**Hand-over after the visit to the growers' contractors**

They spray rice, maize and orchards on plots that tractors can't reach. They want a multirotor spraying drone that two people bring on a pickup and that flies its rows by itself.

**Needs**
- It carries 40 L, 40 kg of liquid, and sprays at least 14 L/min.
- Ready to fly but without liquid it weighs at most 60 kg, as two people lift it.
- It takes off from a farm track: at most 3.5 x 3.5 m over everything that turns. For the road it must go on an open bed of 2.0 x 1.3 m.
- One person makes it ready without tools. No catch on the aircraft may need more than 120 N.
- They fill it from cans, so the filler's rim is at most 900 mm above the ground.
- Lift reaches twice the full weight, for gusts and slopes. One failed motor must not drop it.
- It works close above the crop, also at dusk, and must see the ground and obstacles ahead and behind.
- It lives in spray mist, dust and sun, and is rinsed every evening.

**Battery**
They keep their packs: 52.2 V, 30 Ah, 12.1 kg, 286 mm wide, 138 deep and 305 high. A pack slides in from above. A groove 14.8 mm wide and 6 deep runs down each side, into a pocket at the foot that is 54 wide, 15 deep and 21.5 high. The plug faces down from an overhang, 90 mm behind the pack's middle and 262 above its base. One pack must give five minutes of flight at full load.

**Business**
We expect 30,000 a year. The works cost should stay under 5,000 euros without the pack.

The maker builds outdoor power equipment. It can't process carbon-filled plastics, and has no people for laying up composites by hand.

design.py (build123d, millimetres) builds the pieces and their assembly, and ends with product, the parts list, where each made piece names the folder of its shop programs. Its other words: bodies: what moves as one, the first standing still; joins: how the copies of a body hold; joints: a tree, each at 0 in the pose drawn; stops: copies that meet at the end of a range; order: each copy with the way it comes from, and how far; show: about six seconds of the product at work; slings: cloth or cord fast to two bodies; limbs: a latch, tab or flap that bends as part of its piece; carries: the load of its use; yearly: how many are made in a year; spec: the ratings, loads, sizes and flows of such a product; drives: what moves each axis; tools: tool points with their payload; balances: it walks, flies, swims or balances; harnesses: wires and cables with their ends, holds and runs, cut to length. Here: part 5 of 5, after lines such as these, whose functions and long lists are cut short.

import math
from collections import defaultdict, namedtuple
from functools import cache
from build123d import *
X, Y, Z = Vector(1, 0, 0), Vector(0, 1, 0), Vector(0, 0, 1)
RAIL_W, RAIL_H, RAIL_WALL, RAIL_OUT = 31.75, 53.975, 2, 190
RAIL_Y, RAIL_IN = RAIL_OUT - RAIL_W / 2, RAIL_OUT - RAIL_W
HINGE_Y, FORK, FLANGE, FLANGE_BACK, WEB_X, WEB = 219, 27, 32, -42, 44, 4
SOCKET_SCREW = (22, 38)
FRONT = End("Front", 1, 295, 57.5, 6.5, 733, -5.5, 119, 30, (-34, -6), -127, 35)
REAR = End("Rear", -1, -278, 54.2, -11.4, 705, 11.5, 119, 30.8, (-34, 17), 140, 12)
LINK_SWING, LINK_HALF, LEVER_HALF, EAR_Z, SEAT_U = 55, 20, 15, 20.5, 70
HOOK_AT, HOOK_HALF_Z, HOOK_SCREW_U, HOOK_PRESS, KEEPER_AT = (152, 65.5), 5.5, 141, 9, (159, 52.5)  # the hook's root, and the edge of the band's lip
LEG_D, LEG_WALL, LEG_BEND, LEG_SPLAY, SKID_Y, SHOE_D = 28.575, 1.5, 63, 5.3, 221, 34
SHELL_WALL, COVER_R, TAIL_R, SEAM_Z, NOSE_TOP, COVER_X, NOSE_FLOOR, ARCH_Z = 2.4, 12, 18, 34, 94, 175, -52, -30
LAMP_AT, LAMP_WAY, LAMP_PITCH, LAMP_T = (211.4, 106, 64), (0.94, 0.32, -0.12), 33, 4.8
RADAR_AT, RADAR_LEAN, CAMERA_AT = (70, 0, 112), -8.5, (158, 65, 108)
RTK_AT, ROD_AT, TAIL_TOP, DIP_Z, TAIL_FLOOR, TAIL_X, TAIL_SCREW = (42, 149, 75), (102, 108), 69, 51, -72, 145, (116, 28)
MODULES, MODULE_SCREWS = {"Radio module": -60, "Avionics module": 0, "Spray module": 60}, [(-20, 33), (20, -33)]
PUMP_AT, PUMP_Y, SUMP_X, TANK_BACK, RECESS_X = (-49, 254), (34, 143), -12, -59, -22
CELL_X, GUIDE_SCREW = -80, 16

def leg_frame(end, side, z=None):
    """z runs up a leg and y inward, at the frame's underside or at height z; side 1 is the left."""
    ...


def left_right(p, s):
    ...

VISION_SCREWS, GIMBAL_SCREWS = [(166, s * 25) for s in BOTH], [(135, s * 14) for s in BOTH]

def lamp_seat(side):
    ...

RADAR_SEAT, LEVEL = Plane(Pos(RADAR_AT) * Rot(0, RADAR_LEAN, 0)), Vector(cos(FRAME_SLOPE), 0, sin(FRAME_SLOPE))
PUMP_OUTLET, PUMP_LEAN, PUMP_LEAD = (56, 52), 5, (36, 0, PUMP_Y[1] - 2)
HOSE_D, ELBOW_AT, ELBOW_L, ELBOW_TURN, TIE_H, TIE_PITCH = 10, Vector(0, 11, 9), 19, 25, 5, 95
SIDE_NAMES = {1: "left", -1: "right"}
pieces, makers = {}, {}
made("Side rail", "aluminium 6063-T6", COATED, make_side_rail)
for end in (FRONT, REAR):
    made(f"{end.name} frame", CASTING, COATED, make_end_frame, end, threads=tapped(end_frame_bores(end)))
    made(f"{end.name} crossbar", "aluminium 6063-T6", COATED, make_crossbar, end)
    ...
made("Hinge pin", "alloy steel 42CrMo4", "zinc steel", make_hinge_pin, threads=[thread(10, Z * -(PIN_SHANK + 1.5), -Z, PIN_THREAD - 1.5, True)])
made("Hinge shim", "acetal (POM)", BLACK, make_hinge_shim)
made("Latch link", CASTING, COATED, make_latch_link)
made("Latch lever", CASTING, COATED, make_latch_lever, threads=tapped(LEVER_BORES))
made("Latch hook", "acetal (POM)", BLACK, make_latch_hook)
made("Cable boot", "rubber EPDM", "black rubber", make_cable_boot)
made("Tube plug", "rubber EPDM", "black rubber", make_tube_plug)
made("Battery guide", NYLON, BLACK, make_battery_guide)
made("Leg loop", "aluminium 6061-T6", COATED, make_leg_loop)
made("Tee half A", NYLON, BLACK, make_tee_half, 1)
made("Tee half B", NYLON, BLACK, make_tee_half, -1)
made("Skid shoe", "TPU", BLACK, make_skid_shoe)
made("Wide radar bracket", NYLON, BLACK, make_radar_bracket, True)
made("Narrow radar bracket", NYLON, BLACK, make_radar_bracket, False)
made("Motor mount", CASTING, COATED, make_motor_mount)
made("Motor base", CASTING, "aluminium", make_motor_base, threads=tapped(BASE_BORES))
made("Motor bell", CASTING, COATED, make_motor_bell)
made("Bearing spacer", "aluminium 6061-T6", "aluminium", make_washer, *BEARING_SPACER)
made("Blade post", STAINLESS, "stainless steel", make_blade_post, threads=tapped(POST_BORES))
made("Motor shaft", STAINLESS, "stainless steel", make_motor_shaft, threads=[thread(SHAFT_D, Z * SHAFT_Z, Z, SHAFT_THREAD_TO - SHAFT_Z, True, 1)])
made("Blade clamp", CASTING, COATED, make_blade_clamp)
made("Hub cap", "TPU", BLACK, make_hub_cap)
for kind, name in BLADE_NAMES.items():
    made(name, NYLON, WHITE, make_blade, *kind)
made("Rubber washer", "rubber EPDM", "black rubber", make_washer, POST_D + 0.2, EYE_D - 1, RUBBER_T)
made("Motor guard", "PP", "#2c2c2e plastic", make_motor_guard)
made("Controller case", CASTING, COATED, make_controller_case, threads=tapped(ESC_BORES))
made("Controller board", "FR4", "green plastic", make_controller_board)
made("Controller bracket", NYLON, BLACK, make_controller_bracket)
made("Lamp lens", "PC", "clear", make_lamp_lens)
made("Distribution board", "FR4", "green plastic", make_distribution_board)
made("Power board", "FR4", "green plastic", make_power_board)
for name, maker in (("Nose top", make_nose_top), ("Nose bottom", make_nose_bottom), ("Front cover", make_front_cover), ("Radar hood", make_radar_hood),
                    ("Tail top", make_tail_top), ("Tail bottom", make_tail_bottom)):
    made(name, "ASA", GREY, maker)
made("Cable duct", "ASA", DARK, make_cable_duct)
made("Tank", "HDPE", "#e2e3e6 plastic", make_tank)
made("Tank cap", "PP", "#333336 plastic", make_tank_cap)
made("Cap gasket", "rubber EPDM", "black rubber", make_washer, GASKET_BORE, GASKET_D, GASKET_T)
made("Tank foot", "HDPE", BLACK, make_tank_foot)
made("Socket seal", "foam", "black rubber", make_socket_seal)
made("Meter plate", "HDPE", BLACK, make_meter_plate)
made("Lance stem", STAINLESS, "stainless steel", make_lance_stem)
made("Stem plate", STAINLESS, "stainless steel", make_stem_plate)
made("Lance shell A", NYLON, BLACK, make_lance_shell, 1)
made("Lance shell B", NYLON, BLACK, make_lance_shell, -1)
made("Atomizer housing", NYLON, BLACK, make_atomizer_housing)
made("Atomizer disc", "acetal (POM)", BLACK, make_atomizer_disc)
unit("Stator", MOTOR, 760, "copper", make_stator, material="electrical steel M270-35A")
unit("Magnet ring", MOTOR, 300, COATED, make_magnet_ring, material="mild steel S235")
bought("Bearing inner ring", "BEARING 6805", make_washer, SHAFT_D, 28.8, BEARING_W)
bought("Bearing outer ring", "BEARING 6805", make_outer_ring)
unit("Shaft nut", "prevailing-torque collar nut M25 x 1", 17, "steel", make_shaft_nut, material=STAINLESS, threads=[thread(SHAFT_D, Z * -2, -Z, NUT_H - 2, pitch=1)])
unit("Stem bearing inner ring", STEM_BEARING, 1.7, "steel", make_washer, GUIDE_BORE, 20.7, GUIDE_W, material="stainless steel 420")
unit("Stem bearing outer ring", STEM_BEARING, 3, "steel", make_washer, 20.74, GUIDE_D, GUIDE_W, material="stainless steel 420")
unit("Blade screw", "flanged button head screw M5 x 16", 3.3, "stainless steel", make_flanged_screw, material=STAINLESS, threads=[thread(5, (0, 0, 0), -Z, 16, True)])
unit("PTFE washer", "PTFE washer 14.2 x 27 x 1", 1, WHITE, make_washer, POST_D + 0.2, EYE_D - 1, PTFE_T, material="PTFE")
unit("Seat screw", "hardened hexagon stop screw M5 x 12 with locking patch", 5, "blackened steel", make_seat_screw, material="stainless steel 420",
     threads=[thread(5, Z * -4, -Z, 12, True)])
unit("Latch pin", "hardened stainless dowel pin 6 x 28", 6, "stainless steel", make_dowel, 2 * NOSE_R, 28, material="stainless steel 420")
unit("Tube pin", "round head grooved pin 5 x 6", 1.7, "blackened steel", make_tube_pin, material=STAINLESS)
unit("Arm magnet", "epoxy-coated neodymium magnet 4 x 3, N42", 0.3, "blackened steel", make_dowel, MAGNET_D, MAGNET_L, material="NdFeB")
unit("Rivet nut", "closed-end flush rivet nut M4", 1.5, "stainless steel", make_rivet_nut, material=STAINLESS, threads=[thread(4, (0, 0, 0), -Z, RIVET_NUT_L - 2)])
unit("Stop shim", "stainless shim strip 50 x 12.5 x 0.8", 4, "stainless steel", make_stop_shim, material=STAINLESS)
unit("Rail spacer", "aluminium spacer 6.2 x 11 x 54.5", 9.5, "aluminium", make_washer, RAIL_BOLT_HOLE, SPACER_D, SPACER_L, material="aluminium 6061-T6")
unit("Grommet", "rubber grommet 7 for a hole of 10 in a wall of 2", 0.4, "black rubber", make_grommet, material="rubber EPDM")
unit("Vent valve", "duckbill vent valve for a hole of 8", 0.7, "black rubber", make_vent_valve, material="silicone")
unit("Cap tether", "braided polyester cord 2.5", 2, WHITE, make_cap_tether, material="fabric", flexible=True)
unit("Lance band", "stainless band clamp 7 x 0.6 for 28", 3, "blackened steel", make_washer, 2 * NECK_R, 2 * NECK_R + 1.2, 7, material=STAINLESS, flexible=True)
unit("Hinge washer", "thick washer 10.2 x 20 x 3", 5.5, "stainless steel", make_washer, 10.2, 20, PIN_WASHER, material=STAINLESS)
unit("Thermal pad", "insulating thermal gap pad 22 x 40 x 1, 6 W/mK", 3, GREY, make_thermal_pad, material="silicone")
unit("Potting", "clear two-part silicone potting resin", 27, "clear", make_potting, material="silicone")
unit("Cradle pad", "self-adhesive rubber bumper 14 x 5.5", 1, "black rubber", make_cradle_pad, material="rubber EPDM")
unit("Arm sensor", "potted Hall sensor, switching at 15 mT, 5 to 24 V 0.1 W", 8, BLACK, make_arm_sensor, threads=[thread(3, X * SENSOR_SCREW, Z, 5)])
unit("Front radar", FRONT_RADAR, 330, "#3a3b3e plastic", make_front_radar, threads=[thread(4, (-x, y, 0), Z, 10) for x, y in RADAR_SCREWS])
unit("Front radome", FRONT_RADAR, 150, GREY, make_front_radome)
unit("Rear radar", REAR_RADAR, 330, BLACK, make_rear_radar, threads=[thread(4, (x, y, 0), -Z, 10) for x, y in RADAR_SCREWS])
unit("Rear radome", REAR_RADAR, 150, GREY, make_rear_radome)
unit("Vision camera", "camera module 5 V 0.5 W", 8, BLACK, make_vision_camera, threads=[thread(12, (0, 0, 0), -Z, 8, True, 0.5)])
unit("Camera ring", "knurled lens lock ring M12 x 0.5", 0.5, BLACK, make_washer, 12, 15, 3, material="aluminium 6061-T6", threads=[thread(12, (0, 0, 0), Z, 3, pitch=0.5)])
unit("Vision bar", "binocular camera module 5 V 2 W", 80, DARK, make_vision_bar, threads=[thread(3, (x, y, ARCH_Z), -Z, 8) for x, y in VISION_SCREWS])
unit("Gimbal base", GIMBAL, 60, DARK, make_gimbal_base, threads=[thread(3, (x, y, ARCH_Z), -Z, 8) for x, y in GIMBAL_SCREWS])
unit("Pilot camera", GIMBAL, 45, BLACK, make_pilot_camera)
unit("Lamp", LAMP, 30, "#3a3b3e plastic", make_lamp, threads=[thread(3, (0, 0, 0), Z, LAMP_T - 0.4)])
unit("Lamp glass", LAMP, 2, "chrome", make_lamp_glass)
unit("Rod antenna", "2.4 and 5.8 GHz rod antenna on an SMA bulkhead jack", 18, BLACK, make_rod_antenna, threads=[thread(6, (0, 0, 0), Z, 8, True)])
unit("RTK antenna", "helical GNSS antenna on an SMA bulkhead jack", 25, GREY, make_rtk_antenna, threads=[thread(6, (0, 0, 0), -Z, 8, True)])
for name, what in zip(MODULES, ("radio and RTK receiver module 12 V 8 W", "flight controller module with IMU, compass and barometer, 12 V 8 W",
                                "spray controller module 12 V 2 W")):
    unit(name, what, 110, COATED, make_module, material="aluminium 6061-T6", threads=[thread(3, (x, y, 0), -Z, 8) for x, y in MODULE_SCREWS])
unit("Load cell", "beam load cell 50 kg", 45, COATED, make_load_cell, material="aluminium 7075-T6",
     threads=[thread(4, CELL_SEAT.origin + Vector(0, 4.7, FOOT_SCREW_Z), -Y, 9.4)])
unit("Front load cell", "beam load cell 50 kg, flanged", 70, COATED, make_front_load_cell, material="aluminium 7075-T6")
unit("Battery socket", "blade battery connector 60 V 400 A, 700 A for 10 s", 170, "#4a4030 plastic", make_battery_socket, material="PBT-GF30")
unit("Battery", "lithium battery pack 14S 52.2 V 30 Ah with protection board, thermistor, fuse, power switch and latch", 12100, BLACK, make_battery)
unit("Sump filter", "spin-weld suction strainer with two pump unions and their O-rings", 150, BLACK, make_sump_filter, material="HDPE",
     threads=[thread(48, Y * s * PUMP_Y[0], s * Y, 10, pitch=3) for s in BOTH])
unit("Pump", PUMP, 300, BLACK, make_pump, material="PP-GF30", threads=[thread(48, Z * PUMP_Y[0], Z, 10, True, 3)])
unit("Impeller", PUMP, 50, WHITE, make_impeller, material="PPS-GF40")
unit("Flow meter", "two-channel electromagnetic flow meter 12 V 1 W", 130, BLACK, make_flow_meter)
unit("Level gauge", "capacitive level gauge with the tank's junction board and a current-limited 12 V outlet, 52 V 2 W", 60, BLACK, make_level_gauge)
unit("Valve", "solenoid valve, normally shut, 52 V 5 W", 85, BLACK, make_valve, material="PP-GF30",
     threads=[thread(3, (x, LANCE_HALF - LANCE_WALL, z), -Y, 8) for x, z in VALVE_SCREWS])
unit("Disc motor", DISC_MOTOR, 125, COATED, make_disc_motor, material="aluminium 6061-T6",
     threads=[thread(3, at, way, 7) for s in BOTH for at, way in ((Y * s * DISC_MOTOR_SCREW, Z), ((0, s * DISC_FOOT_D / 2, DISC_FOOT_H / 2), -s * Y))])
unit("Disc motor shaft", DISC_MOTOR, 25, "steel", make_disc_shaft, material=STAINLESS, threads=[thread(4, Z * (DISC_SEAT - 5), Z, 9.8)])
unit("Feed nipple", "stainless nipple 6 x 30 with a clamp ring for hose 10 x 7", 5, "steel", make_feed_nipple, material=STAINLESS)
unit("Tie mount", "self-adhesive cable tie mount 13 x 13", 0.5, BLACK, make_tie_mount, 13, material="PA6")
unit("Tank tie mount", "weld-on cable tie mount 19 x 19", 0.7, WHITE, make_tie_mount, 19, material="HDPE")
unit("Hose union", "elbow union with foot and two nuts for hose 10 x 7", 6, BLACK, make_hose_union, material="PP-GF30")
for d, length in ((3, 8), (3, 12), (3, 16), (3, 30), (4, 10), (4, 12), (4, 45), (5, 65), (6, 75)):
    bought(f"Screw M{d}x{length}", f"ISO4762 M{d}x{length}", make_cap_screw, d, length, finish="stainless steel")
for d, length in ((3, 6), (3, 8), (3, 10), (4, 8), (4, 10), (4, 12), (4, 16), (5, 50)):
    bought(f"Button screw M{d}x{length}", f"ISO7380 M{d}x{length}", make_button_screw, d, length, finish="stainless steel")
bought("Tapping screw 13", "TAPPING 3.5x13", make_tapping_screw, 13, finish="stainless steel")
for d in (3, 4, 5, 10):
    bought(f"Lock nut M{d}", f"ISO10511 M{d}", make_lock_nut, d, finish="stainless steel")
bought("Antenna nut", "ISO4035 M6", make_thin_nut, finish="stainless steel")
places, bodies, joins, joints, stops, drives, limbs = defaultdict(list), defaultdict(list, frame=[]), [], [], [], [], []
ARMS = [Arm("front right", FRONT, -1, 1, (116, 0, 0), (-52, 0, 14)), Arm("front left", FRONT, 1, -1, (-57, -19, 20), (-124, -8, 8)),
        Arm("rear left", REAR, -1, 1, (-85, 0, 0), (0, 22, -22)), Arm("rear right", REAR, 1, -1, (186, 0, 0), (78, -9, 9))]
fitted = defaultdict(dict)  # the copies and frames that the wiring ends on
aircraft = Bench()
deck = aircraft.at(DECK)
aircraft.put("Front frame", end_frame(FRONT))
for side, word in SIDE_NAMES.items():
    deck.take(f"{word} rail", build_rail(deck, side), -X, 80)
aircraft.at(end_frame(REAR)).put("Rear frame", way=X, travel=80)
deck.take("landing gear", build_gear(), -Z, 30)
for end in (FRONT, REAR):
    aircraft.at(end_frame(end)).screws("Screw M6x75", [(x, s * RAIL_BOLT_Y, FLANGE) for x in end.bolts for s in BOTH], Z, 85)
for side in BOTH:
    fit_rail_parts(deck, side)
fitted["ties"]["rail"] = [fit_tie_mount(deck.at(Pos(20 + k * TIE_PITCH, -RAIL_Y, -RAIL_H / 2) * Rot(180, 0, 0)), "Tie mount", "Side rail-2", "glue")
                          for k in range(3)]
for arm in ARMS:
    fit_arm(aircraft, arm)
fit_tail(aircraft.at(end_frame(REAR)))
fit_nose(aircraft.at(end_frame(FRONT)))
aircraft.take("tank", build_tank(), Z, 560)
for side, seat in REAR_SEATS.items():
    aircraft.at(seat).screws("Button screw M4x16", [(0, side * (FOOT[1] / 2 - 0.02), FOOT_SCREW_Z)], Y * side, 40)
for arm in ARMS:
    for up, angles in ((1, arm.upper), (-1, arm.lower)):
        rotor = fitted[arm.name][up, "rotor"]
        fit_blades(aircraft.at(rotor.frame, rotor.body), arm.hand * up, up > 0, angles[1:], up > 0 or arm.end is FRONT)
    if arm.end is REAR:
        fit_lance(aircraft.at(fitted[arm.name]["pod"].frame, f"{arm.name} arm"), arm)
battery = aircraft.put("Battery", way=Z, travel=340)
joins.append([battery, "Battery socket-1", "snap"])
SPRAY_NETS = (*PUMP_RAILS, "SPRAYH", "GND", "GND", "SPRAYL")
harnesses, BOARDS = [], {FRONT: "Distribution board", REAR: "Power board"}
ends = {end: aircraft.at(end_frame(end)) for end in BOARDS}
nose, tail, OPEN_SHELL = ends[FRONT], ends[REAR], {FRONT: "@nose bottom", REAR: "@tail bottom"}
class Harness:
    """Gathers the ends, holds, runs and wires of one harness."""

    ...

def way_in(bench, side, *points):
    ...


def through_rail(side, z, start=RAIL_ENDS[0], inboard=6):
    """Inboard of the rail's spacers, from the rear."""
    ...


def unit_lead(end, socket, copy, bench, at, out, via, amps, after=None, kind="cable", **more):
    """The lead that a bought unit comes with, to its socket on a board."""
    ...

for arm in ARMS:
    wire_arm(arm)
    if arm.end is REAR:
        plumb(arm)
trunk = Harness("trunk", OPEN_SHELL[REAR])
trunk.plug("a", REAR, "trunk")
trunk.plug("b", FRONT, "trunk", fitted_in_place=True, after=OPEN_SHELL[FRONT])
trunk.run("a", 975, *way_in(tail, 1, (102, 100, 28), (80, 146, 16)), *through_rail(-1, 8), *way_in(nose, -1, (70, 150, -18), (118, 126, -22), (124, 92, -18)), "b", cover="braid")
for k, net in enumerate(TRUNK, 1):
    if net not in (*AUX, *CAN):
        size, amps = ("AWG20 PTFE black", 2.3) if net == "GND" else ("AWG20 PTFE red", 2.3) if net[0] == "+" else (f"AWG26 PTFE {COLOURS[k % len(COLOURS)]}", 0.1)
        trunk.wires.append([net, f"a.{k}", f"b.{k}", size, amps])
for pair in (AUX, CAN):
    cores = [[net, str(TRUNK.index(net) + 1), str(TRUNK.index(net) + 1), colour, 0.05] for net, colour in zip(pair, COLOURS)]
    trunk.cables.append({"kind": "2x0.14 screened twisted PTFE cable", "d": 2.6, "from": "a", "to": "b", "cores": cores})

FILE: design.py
for side, word in SIDE_NAMES.items():
    k = 1 if side > 0 else 2
    unit_lead(FRONT, f"{word} lamp", f"Lamp-{k}", nose.at(lamp_seat(side).location), (LAMP_PITCH / 2, 0, -12), -Z, [166, nose.p(150, side * 62, 60)], 0.4)
    unit_lead(FRONT, f"{word} camera", f"Vision camera-{k}", nose, left_right(Vector(CAMERA_AT), side) - LEVEL * 8, -LEVEL,
              [140, *way_in(nose, side, (122, 60, 80), (130, 50, 40))], 0.1, kind="twisted cable")
    unit_lead(FRONT, f"{word} load cell", f"Load cell-{k}", deck, (CELL_X, side * RAIL_Y, RAIL_H / 2 + 2), -Z,
              [580, *through_rail(side, 19, CELL_X + 22, 9), *way_in(nose, side, (70, 146, 14), (116, 112, 18))], 0.02, fitted_in_place=True)
    for name, copy, bench, at, out, y, via in (
            ("rod", f"Rod antenna-{k}", nose, (ROD_AT[0], side * ROD_AT[1], NOSE_FLOOR + 8), Z, 7,
             [265 + side * 30, nose.p(122, side * 96, -18), nose.p(150, side * 40 - 30, 30), nose.p(110, side * 7 - 60, 76)]),
            ("RTK", f"RTK antenna-{3 - k}", tail, left_right(Vector(RTK_AT), -side) - Z * 8, -Z, 20,
             [961 + side * 55, *way_in(tail, -side, (72, 142, 36), (56, 156, 14)), *through_rail(side, 14.5, inboard=11),
              *way_in(nose, side, (58, 150, 14), (64, 126, 60)), nose.p(64, side * 40 - 60, 76)])):
        coax = Harness(f"{word} {name} antenna lead", OPEN_SHELL[REAR if bench is tail else FRONT])
        coax.end("a", copy, bench, at, out, "SMA", exit=bench.d(X))
        coax.end("b", "Radio module-1", nose, (WEB_X + FRONT.posts - 11, MODULES["Radio module"] + side * y, 38), Z, "SMA", keyed="coloured ring",
                 after=OPEN_SHELL[FRONT])
        coax.run("a", *via, "b")
        coax.ready_made("RG178 coax", 1.8)

unit_lead(FRONT, "front radar", "Front radar-1", nose.at(RADAR_SEAT.location), (20, 0, 0), -Z, [140, nose.p(124, 0, 45)], 0.8)
unit_lead(FRONT, "front load cell", "Front load cell-1", nose, (SOCKET_SCREW[0] + 8, 0, 43), X, [135, *way_in(nose, 1, (80, 14, 58), (112, 16, 50))], 0.02)
unit_lead(FRONT, "vision bar", "Vision bar-1", nose, (VISION_SCREWS[0][0], 0, ARCH_Z), Z, [100, nose.p(140, 18, -4)], 0.4, kind="twisted cable", fitted_in_place=True)
unit_lead(FRONT, "gimbal", "Gimbal base-1", nose, (GIMBAL_SCREWS[0][0], 0, ARCH_Z), Z, [70], 0.35, kind="twisted cable", fitted_in_place=True)

leg = aircraft.at(leg_frame(REAR, 1))
lead = unit_lead(REAR, "rear radar", "Rear radar-1", fitted["radar"]["rear"], (0, 0, 58), Z,
                 [165, leg.p(-28, 12, -432), leg.p(-26, 6, -395), leg.p(-12, 19, -362), "knee", 113, "thigh", 113, "hip",
                  215, leg.p(10, 21, -64), *way_in(tail, -1, (30, 150, -46), (66, 138, -36), (88, 124, -40))], 0.8)
for key, z in (("knee", -330), ("thigh", -220), ("hip", -110)):
    lead.hold(key, leg, (0, LEG_D / 2 + 2.2, z), Z, tie="Leg loop-1")

gauge, meter = fitted["tank"]["Level gauge"], fitted["tank"]["Flow meter"]
spray = Harness("spray lead", OPEN_SHELL[FRONT])
spray.end("a", "Level gauge-1", gauge, (20, 9, 14), X, "Deutsch 6", row=gauge.d(Y), after="@tank")
spray.cable(spray.plug("b", FRONT, "spray"), 2.3, 0.5)
first, second, third = (spray.tie(f"tie{k}", mount, 6.7) for k, mount in enumerate(fitted["ties"]["rail"], 1))
spray.run("a", 200, *way_in(aircraft, -1, (-58, 68, 568), (-67, 100, 562), (-62, 141, 540), (-35, 168, 541)), first,
          TIE_PITCH + 2, second, TIE_PITCH + 2, third, 320, *way_in(nose, -1, (-30, 142, -44), (40, 141, -40), (112, 132, -34)), "b")
for name, copy, bench, at, out, mount, nets, amps, port in (
        ("flow meter lead", "Flow meter-1", meter, (0, 20, 22), Y, None, ("+12V_TANK", "GND", *SPRAY_NETS[2::3]), 0.1, 0),
        *[(f"{word} pump lead", *fitted["pumps"][side], PUMP_LEAD, X, fitted["ties"][side],
           (f"+52V_PUMP_{word.upper()}", "GND", *SPRAY_NETS[2::3]), 2.3, -14 * side) for side, word in SIDE_NAMES.items()]):
    lead = Harness(name, "Level gauge-1")
    lead.end("a", copy, bench, at, out)
    lead.end("b", "Level gauge-1", gauge, (port, -22, 20), -Y, "M8 4", row=gauge.d(X), keyed="colour of the housing")
    lead.run("a", *([135, lead.tie("tie", mount, 5.7), 160, gauge.p(port * 2.2, -98, 40)] if mount else [48]), "b")
    lead.cable(nets, amps, 0.5 if mount else 0.25)


# ---------------------------------------------------------------- folding and show

def unlatched(arm):
    return {f"{arm.name} latch hook": HOOK_PRESS, f"{arm.name} latch lever": arm.end.lever, f"{arm.name} latch link": LINK_SWING}


def trailing(arm, lower_turn=0):
    """Both rotors turned, and their blades folded, so that all four trail behind the pod as the arm swings in."""
    pose, back = {}, -90 * arm.side
    for word, turn, (hub, *blades) in (("upper", 0, arm.upper), ("lower", lower_turn, arm.lower)):
        rotor = f"{arm.name} {word} rotor"
        pose.update({rotor: turn * arm.side - hub, f"{rotor} blade 1": back - blades[0], f"{rotor} blade 2": -back - blades[1]})
    return pose


# The rear arms start first, the front ones pass over them, and the rear ones go home. Then the folded blades are turned alongside.
REAR_PASS, STOWED = 36, {FRONT: (-80, 90), REAR: (-80, -75)}
for arm in ARMS:
    other = next(a for a in ARMS if a.end is not arm.end and a.side != arm.side)
    joint = next(j for j in joints if j["name"] == f"{arm.name} arm")
    joint["holds_by"] = [fitted[arm.name]["nose_pin"], fitted[arm.name]["seat"]]
    fold, turn = (REAR_PASS, 0) if other.end is REAR else (FRONT.fold, STOWED[FRONT][1])
    joint["after"] = {**unlatched(arm), **unlatched(other), **trailing(arm), **trailing(other, turn), f"{other.name} arm": fold}

spraying = {**{f"{arm.name} {word} rotor": arm.hand * way * 720 for arm in ARMS for word, way in (("upper", 1), ("lower", -1))},
            **{drive["joint"]: turn for kind, turn in (("pump", 720), ("atomizer", -720)) for drive in drives if drive["joint"].endswith(kind)}, "camera tilt": 90}
folding = {name: spraying.get(name, 0) + angle for arm in ARMS for name, angle in trailing(arm).items()}
stowing = {f"{arm.name} {word} rotor": folding[f"{arm.name} {word} rotor"] + turn * arm.side for arm in ARMS for word, turn in zip(("upper", "lower"), STOWED[arm.end])}

show = [{"light": True, "seconds": 0.2}, {"move": spraying, "seconds": 3, "steady": True},
        {"move": {**folding, **{f"{arm.name} latch hook": HOOK_PRESS for arm in ARMS}}, "seconds": 0.6},
        {"move": {f"{arm.name} latch lever": arm.end.lever for arm in ARMS}, "seconds": 0.2},
        {"move": {f"{arm.name} latch link": LINK_SWING for arm in ARMS}, "seconds": 0.2},
        *[{"move": {f"{arm.name} arm": angle for arm in ARMS if arm.end is end}, "seconds": seconds}
          for end, angle, seconds in ((REAR, REAR_PASS, 0.4), (FRONT, FRONT.fold, 1), (REAR, REAR.fold, 0.7))],
        {"move": stowing, "seconds": 0.5}]

if __name__ == "__main__":
    def copies(piece):
        maker, *sizes = makers[piece]
        shape = maker(*sizes)
        return [place * shape for place in places[piece]]

    assembly = Compound(children=[
        *copies("Side rail"),  # Side rail
        *copies("Front frame"),  # Front frame
        *copies("Front crossbar"),  # Front crossbar
        *copies("Front arm cradle"),  # Front arm cradle
        *copies("Front arm tube"),  # Front arm tube
        *copies("Front standoff"),  # Front standoff
        *copies("Front left arm root"),  # Front left arm root
        *copies("Front left leg socket"),  # Front left leg socket
        *copies("Front right arm root"),  # Front right arm root
        *copies("Front right leg socket"),  # Front right leg socket
        *copies("Rear frame"),  # Rear frame
        *copies("Rear crossbar"),  # Rear crossbar
        *copies("Rear arm cradle"),  # Rear arm cradle
        *copies("Rear arm tube"),  # Rear arm tube
        *copies("Rear standoff"),  # Rear standoff
        *copies("Rear left arm root"),  # Rear left arm root
        *copies("Rear left leg socket"),  # Rear left leg socket
        *copies("Rear right arm root"),  # Rear right arm root
        *copies("Rear right leg socket"),  # Rear right leg socket
        *copies("Hinge pin"),  # Hinge pin
        *copies("Hinge shim"),  # Hinge shim
        *copies("Latch link"),  # Latch link
        *copies("Latch lever"),  # Latch lever
        *copies("Latch hook"),  # Latch hook
        *copies("Front left arm band"),  # Front left arm band
        *copies("Front right arm band"),  # Front right arm band
        *copies("Rear left arm band"),  # Rear left arm band
        *copies("Rear right arm band"),  # Rear right arm band
        *copies("Cable boot"),  # Cable boot
        *copies("Tube plug"),  # Tube plug
        *copies("Battery guide"),  # Battery guide
        *copies("Leg loop"),  # Leg loop
        *copies("Tee half A"),  # Tee half A
        *copies("Tee half B"),  # Tee half B
        *copies("Skid shoe"),  # Skid shoe
        *copies("Wide radar bracket"),  # Wide radar bracket
        *copies("Narrow radar bracket"),  # Narrow radar bracket
        *copies("Motor mount"),  # Motor mount
        *copies("Motor base"),  # Motor base
        *copies("Motor bell"),  # Motor bell
        *copies("Bearing spacer"),  # Bearing spacer
        *copies("Blade post"),  # Blade post
        *copies("Motor shaft"),  # Motor shaft
        *copies("Blade clamp"),  # Blade clamp
        *copies("Hub cap"),  # Hub cap
        *copies("Upper blade CCW"),  # Upper blade CCW
        *copies("Lower blade CCW"),  # Lower blade CCW
        *copies("Upper blade CW"),  # Upper blade CW
        *copies("Lower blade CW"),  # Lower blade CW
        *copies("Rubber washer"),  # Rubber washer
        *copies("Motor guard"),  # Motor guard
        *copies("Controller case"),  # Controller case
        *copies("Controller board"),  # Controller board
        *copies("Controller bracket"),  # Controller bracket
        *copies("Lamp lens"),  # Lamp lens
        *copies("Distribution board"),  # Distribution board
        *copies("Power board"),  # Power board
        *copies("Nose top"),  # Nose top
        *copies("Nose bottom"),  # Nose bottom
        *copies("Front cover"),  # Front cover
        *copies("Radar hood"),  # Radar hood
        *copies("Tail top"),  # Tail top
        *copies("Tail bottom"),  # Tail bottom
        *copies("Cable duct"),  # Cable duct
        *copies("Tank"),  # Tank
        *copies("Tank cap"),  # Tank cap
        *copies("Cap gasket"),  # Cap gasket
        *copies("Tank foot"),  # Tank foot
        *copies("Socket seal"),  # Socket seal
        *copies("Meter plate"),  # Meter plate
        *copies("Lance stem"),  # Lance stem
        *copies("Stem plate"),  # Stem plate
        *copies("Lance shell A"),  # Lance shell A
        *copies("Lance shell B"),  # Lance shell B
        *copies("Atomizer housing"),  # Atomizer housing
        *copies("Atomizer disc"),  # Atomizer disc
        *copies("Stator"),  # Stator
        *copies("Magnet ring"),  # Magnet ring
        *copies("Bearing inner ring"),  # Bearing inner ring
        *copies("Bearing outer ring"),  # Bearing outer ring
        *copies("Shaft nut"),  # Shaft nut
        *copies("Stem bearing inner ring"),  # Stem bearing inner ring
        *copies("Stem bearing outer ring"),  # Stem bearing outer ring
        *copies("Blade screw"),  # Blade screw
        *copies("PTFE washer"),  # PTFE washer
        *copies("Seat screw"),  # Seat screw
        *copies("Latch pin"),  # Latch pin
        *copies("Tube pin"),  # Tube pin
        *copies("Arm magnet"),  # Arm magnet
        *copies("Rivet nut"),  # Rivet nut
        *copies("Stop shim"),  # Stop shim
        *copies("Rail spacer"),  # Rail spacer
        *copies("Grommet"),  # Grommet
        *copies("Vent valve"),  # Vent valve
        *copies("Cap tether"),  # Cap tether
        *copies("Lance band"),  # Lance band
        *copies("Hinge washer"),  # Hinge washer
        *copies("Thermal pad"),  # Thermal pad
        *copies("Potting"),  # Potting
        *copies("Cradle pad"),  # Cradle pad
        *copies("Arm sensor"),  # Arm sensor
        *copies("Front radar"),  # Front radar
        *copies("Front radome"),  # Front radome
        *copies("Rear radar"),  # Rear radar
        *copies("Rear radome"),  # Rear radome
        *copies("Vision camera"),  # Vision camera
        *copies("Camera ring"),  # Camera ring
        *copies("Vision bar"),  # Vision bar
        *copies("Gimbal base"),  # Gimbal base
        *copies("Pilot camera"),  # Pilot camera
        *copies("Lamp"),  # Lamp
        *copies("Lamp glass"),  # Lamp glass
        *copies("Rod antenna"),  # Rod antenna
        *copies("RTK antenna"),  # RTK antenna
        *copies("Radio module"),  # Radio module
        *copies("Avionics module"),  # Avionics module
        *copies("Spray module"),  # Spray module
        *copies("Load cell"),  # Load cell
        *copies("Front load cell"),  # Front load cell
        *copies("Battery socket"),  # Battery socket
        *copies("Battery"),  # Battery
        *copies("Sump filter"),  # Sump filter
        *copies("Pump"),  # Pump
        *copies("Impeller"),  # Impeller
        *copies("Flow meter"),  # Flow meter
        *copies("Level gauge"),  # Level gauge
        *copies("Valve"),  # Valve
        *copies("Disc motor"),  # Disc motor
        *copies("Disc motor shaft"),  # Disc motor shaft
        *copies("Feed nipple"),  # Feed nipple
        *copies("Tie mount"),  # Tie mount
        *copies("Tank tie mount"),  # Tank tie mount
        *copies("Hose union"),  # Hose union
        *copies("Screw M3x8"),  # Screw M3x8
        *copies("Screw M3x12"),  # Screw M3x12
        *copies("Screw M3x16"),  # Screw M3x16
        *copies("Screw M3x30"),  # Screw M3x30
        *copies("Screw M4x10"),  # Screw M4x10
        *copies("Screw M4x12"),  # Screw M4x12
        *copies("Screw M4x45"),  # Screw M4x45
        *copies("Screw M5x65"),  # Screw M5x65
        *copies("Screw M6x75"),  # Screw M6x75
        *copies("Button screw M3x6"),  # Button screw M3x6
        *copies("Button screw M3x8"),  # Button screw M3x8
        *copies("Button screw M3x10"),  # Button screw M3x10
        *copies("Button screw M4x8"),  # Button screw M4x8
        *copies("Button screw M4x10"),  # Button screw M4x10
        *copies("Button screw M4x12"),  # Button screw M4x12
        *copies("Button screw M4x16"),  # Button screw M4x16
        *copies("Button screw M5x50"),  # Button screw M5x50
        *copies("Tapping screw 13"),  # Tapping screw 13
        *copies("Lock nut M3"),  # Lock nut M3
        *copies("Lock nut M4"),  # Lock nut M4
        *copies("Lock nut M5"),  # Lock nut M5
        *copies("Lock nut M10"),  # Lock nut M10
        *copies("Antenna nut"),  # Antenna nut
    ])

product = {
    "name": "Agricultural spraying drone",
    "yearly": 30000,
    "pieces": pieces,
    "bodies": bodies,
    "joins": joins,
    "joints": joints,
    "stops": stops,
    "limbs": limbs,
    "slings": [["Cap tether-1", "frame", "tank cap"]],
    "drives": drives,
    "balances": True,
    "tools": [{"on": "Tank-1", "at": [70, 0, 580], "payload_kg": 40}],
    "carries": [{"on": ["Tank-1"], "newtons": 400}],
    "harnesses": harnesses,
    "order": aircraft.steps,
    "show": show,
    "spec": {"grams": 52000, "volts": 52.2,
             # both motors of an arm at their peak torque, which is 2.2 times the loaded hover
             "loads": [{"on": mount, "newtons": 500, "way": [0, 0, 1]} for mount in ("Motor mount-1", "Motor mount-3")],
             # from the sump through each pump, under the tank's head
             "flows": [{"of": "water", "bar": 0.06, "in": [SUMP_X + 12, 0, PUMP_AT[1]], "out": pump.p(PUMP_OUTLET[1] - 3, 0, PUMP_OUTLET[0]), "bore": 6}
                       for _, pump in fitted["pumps"].values()]},
}
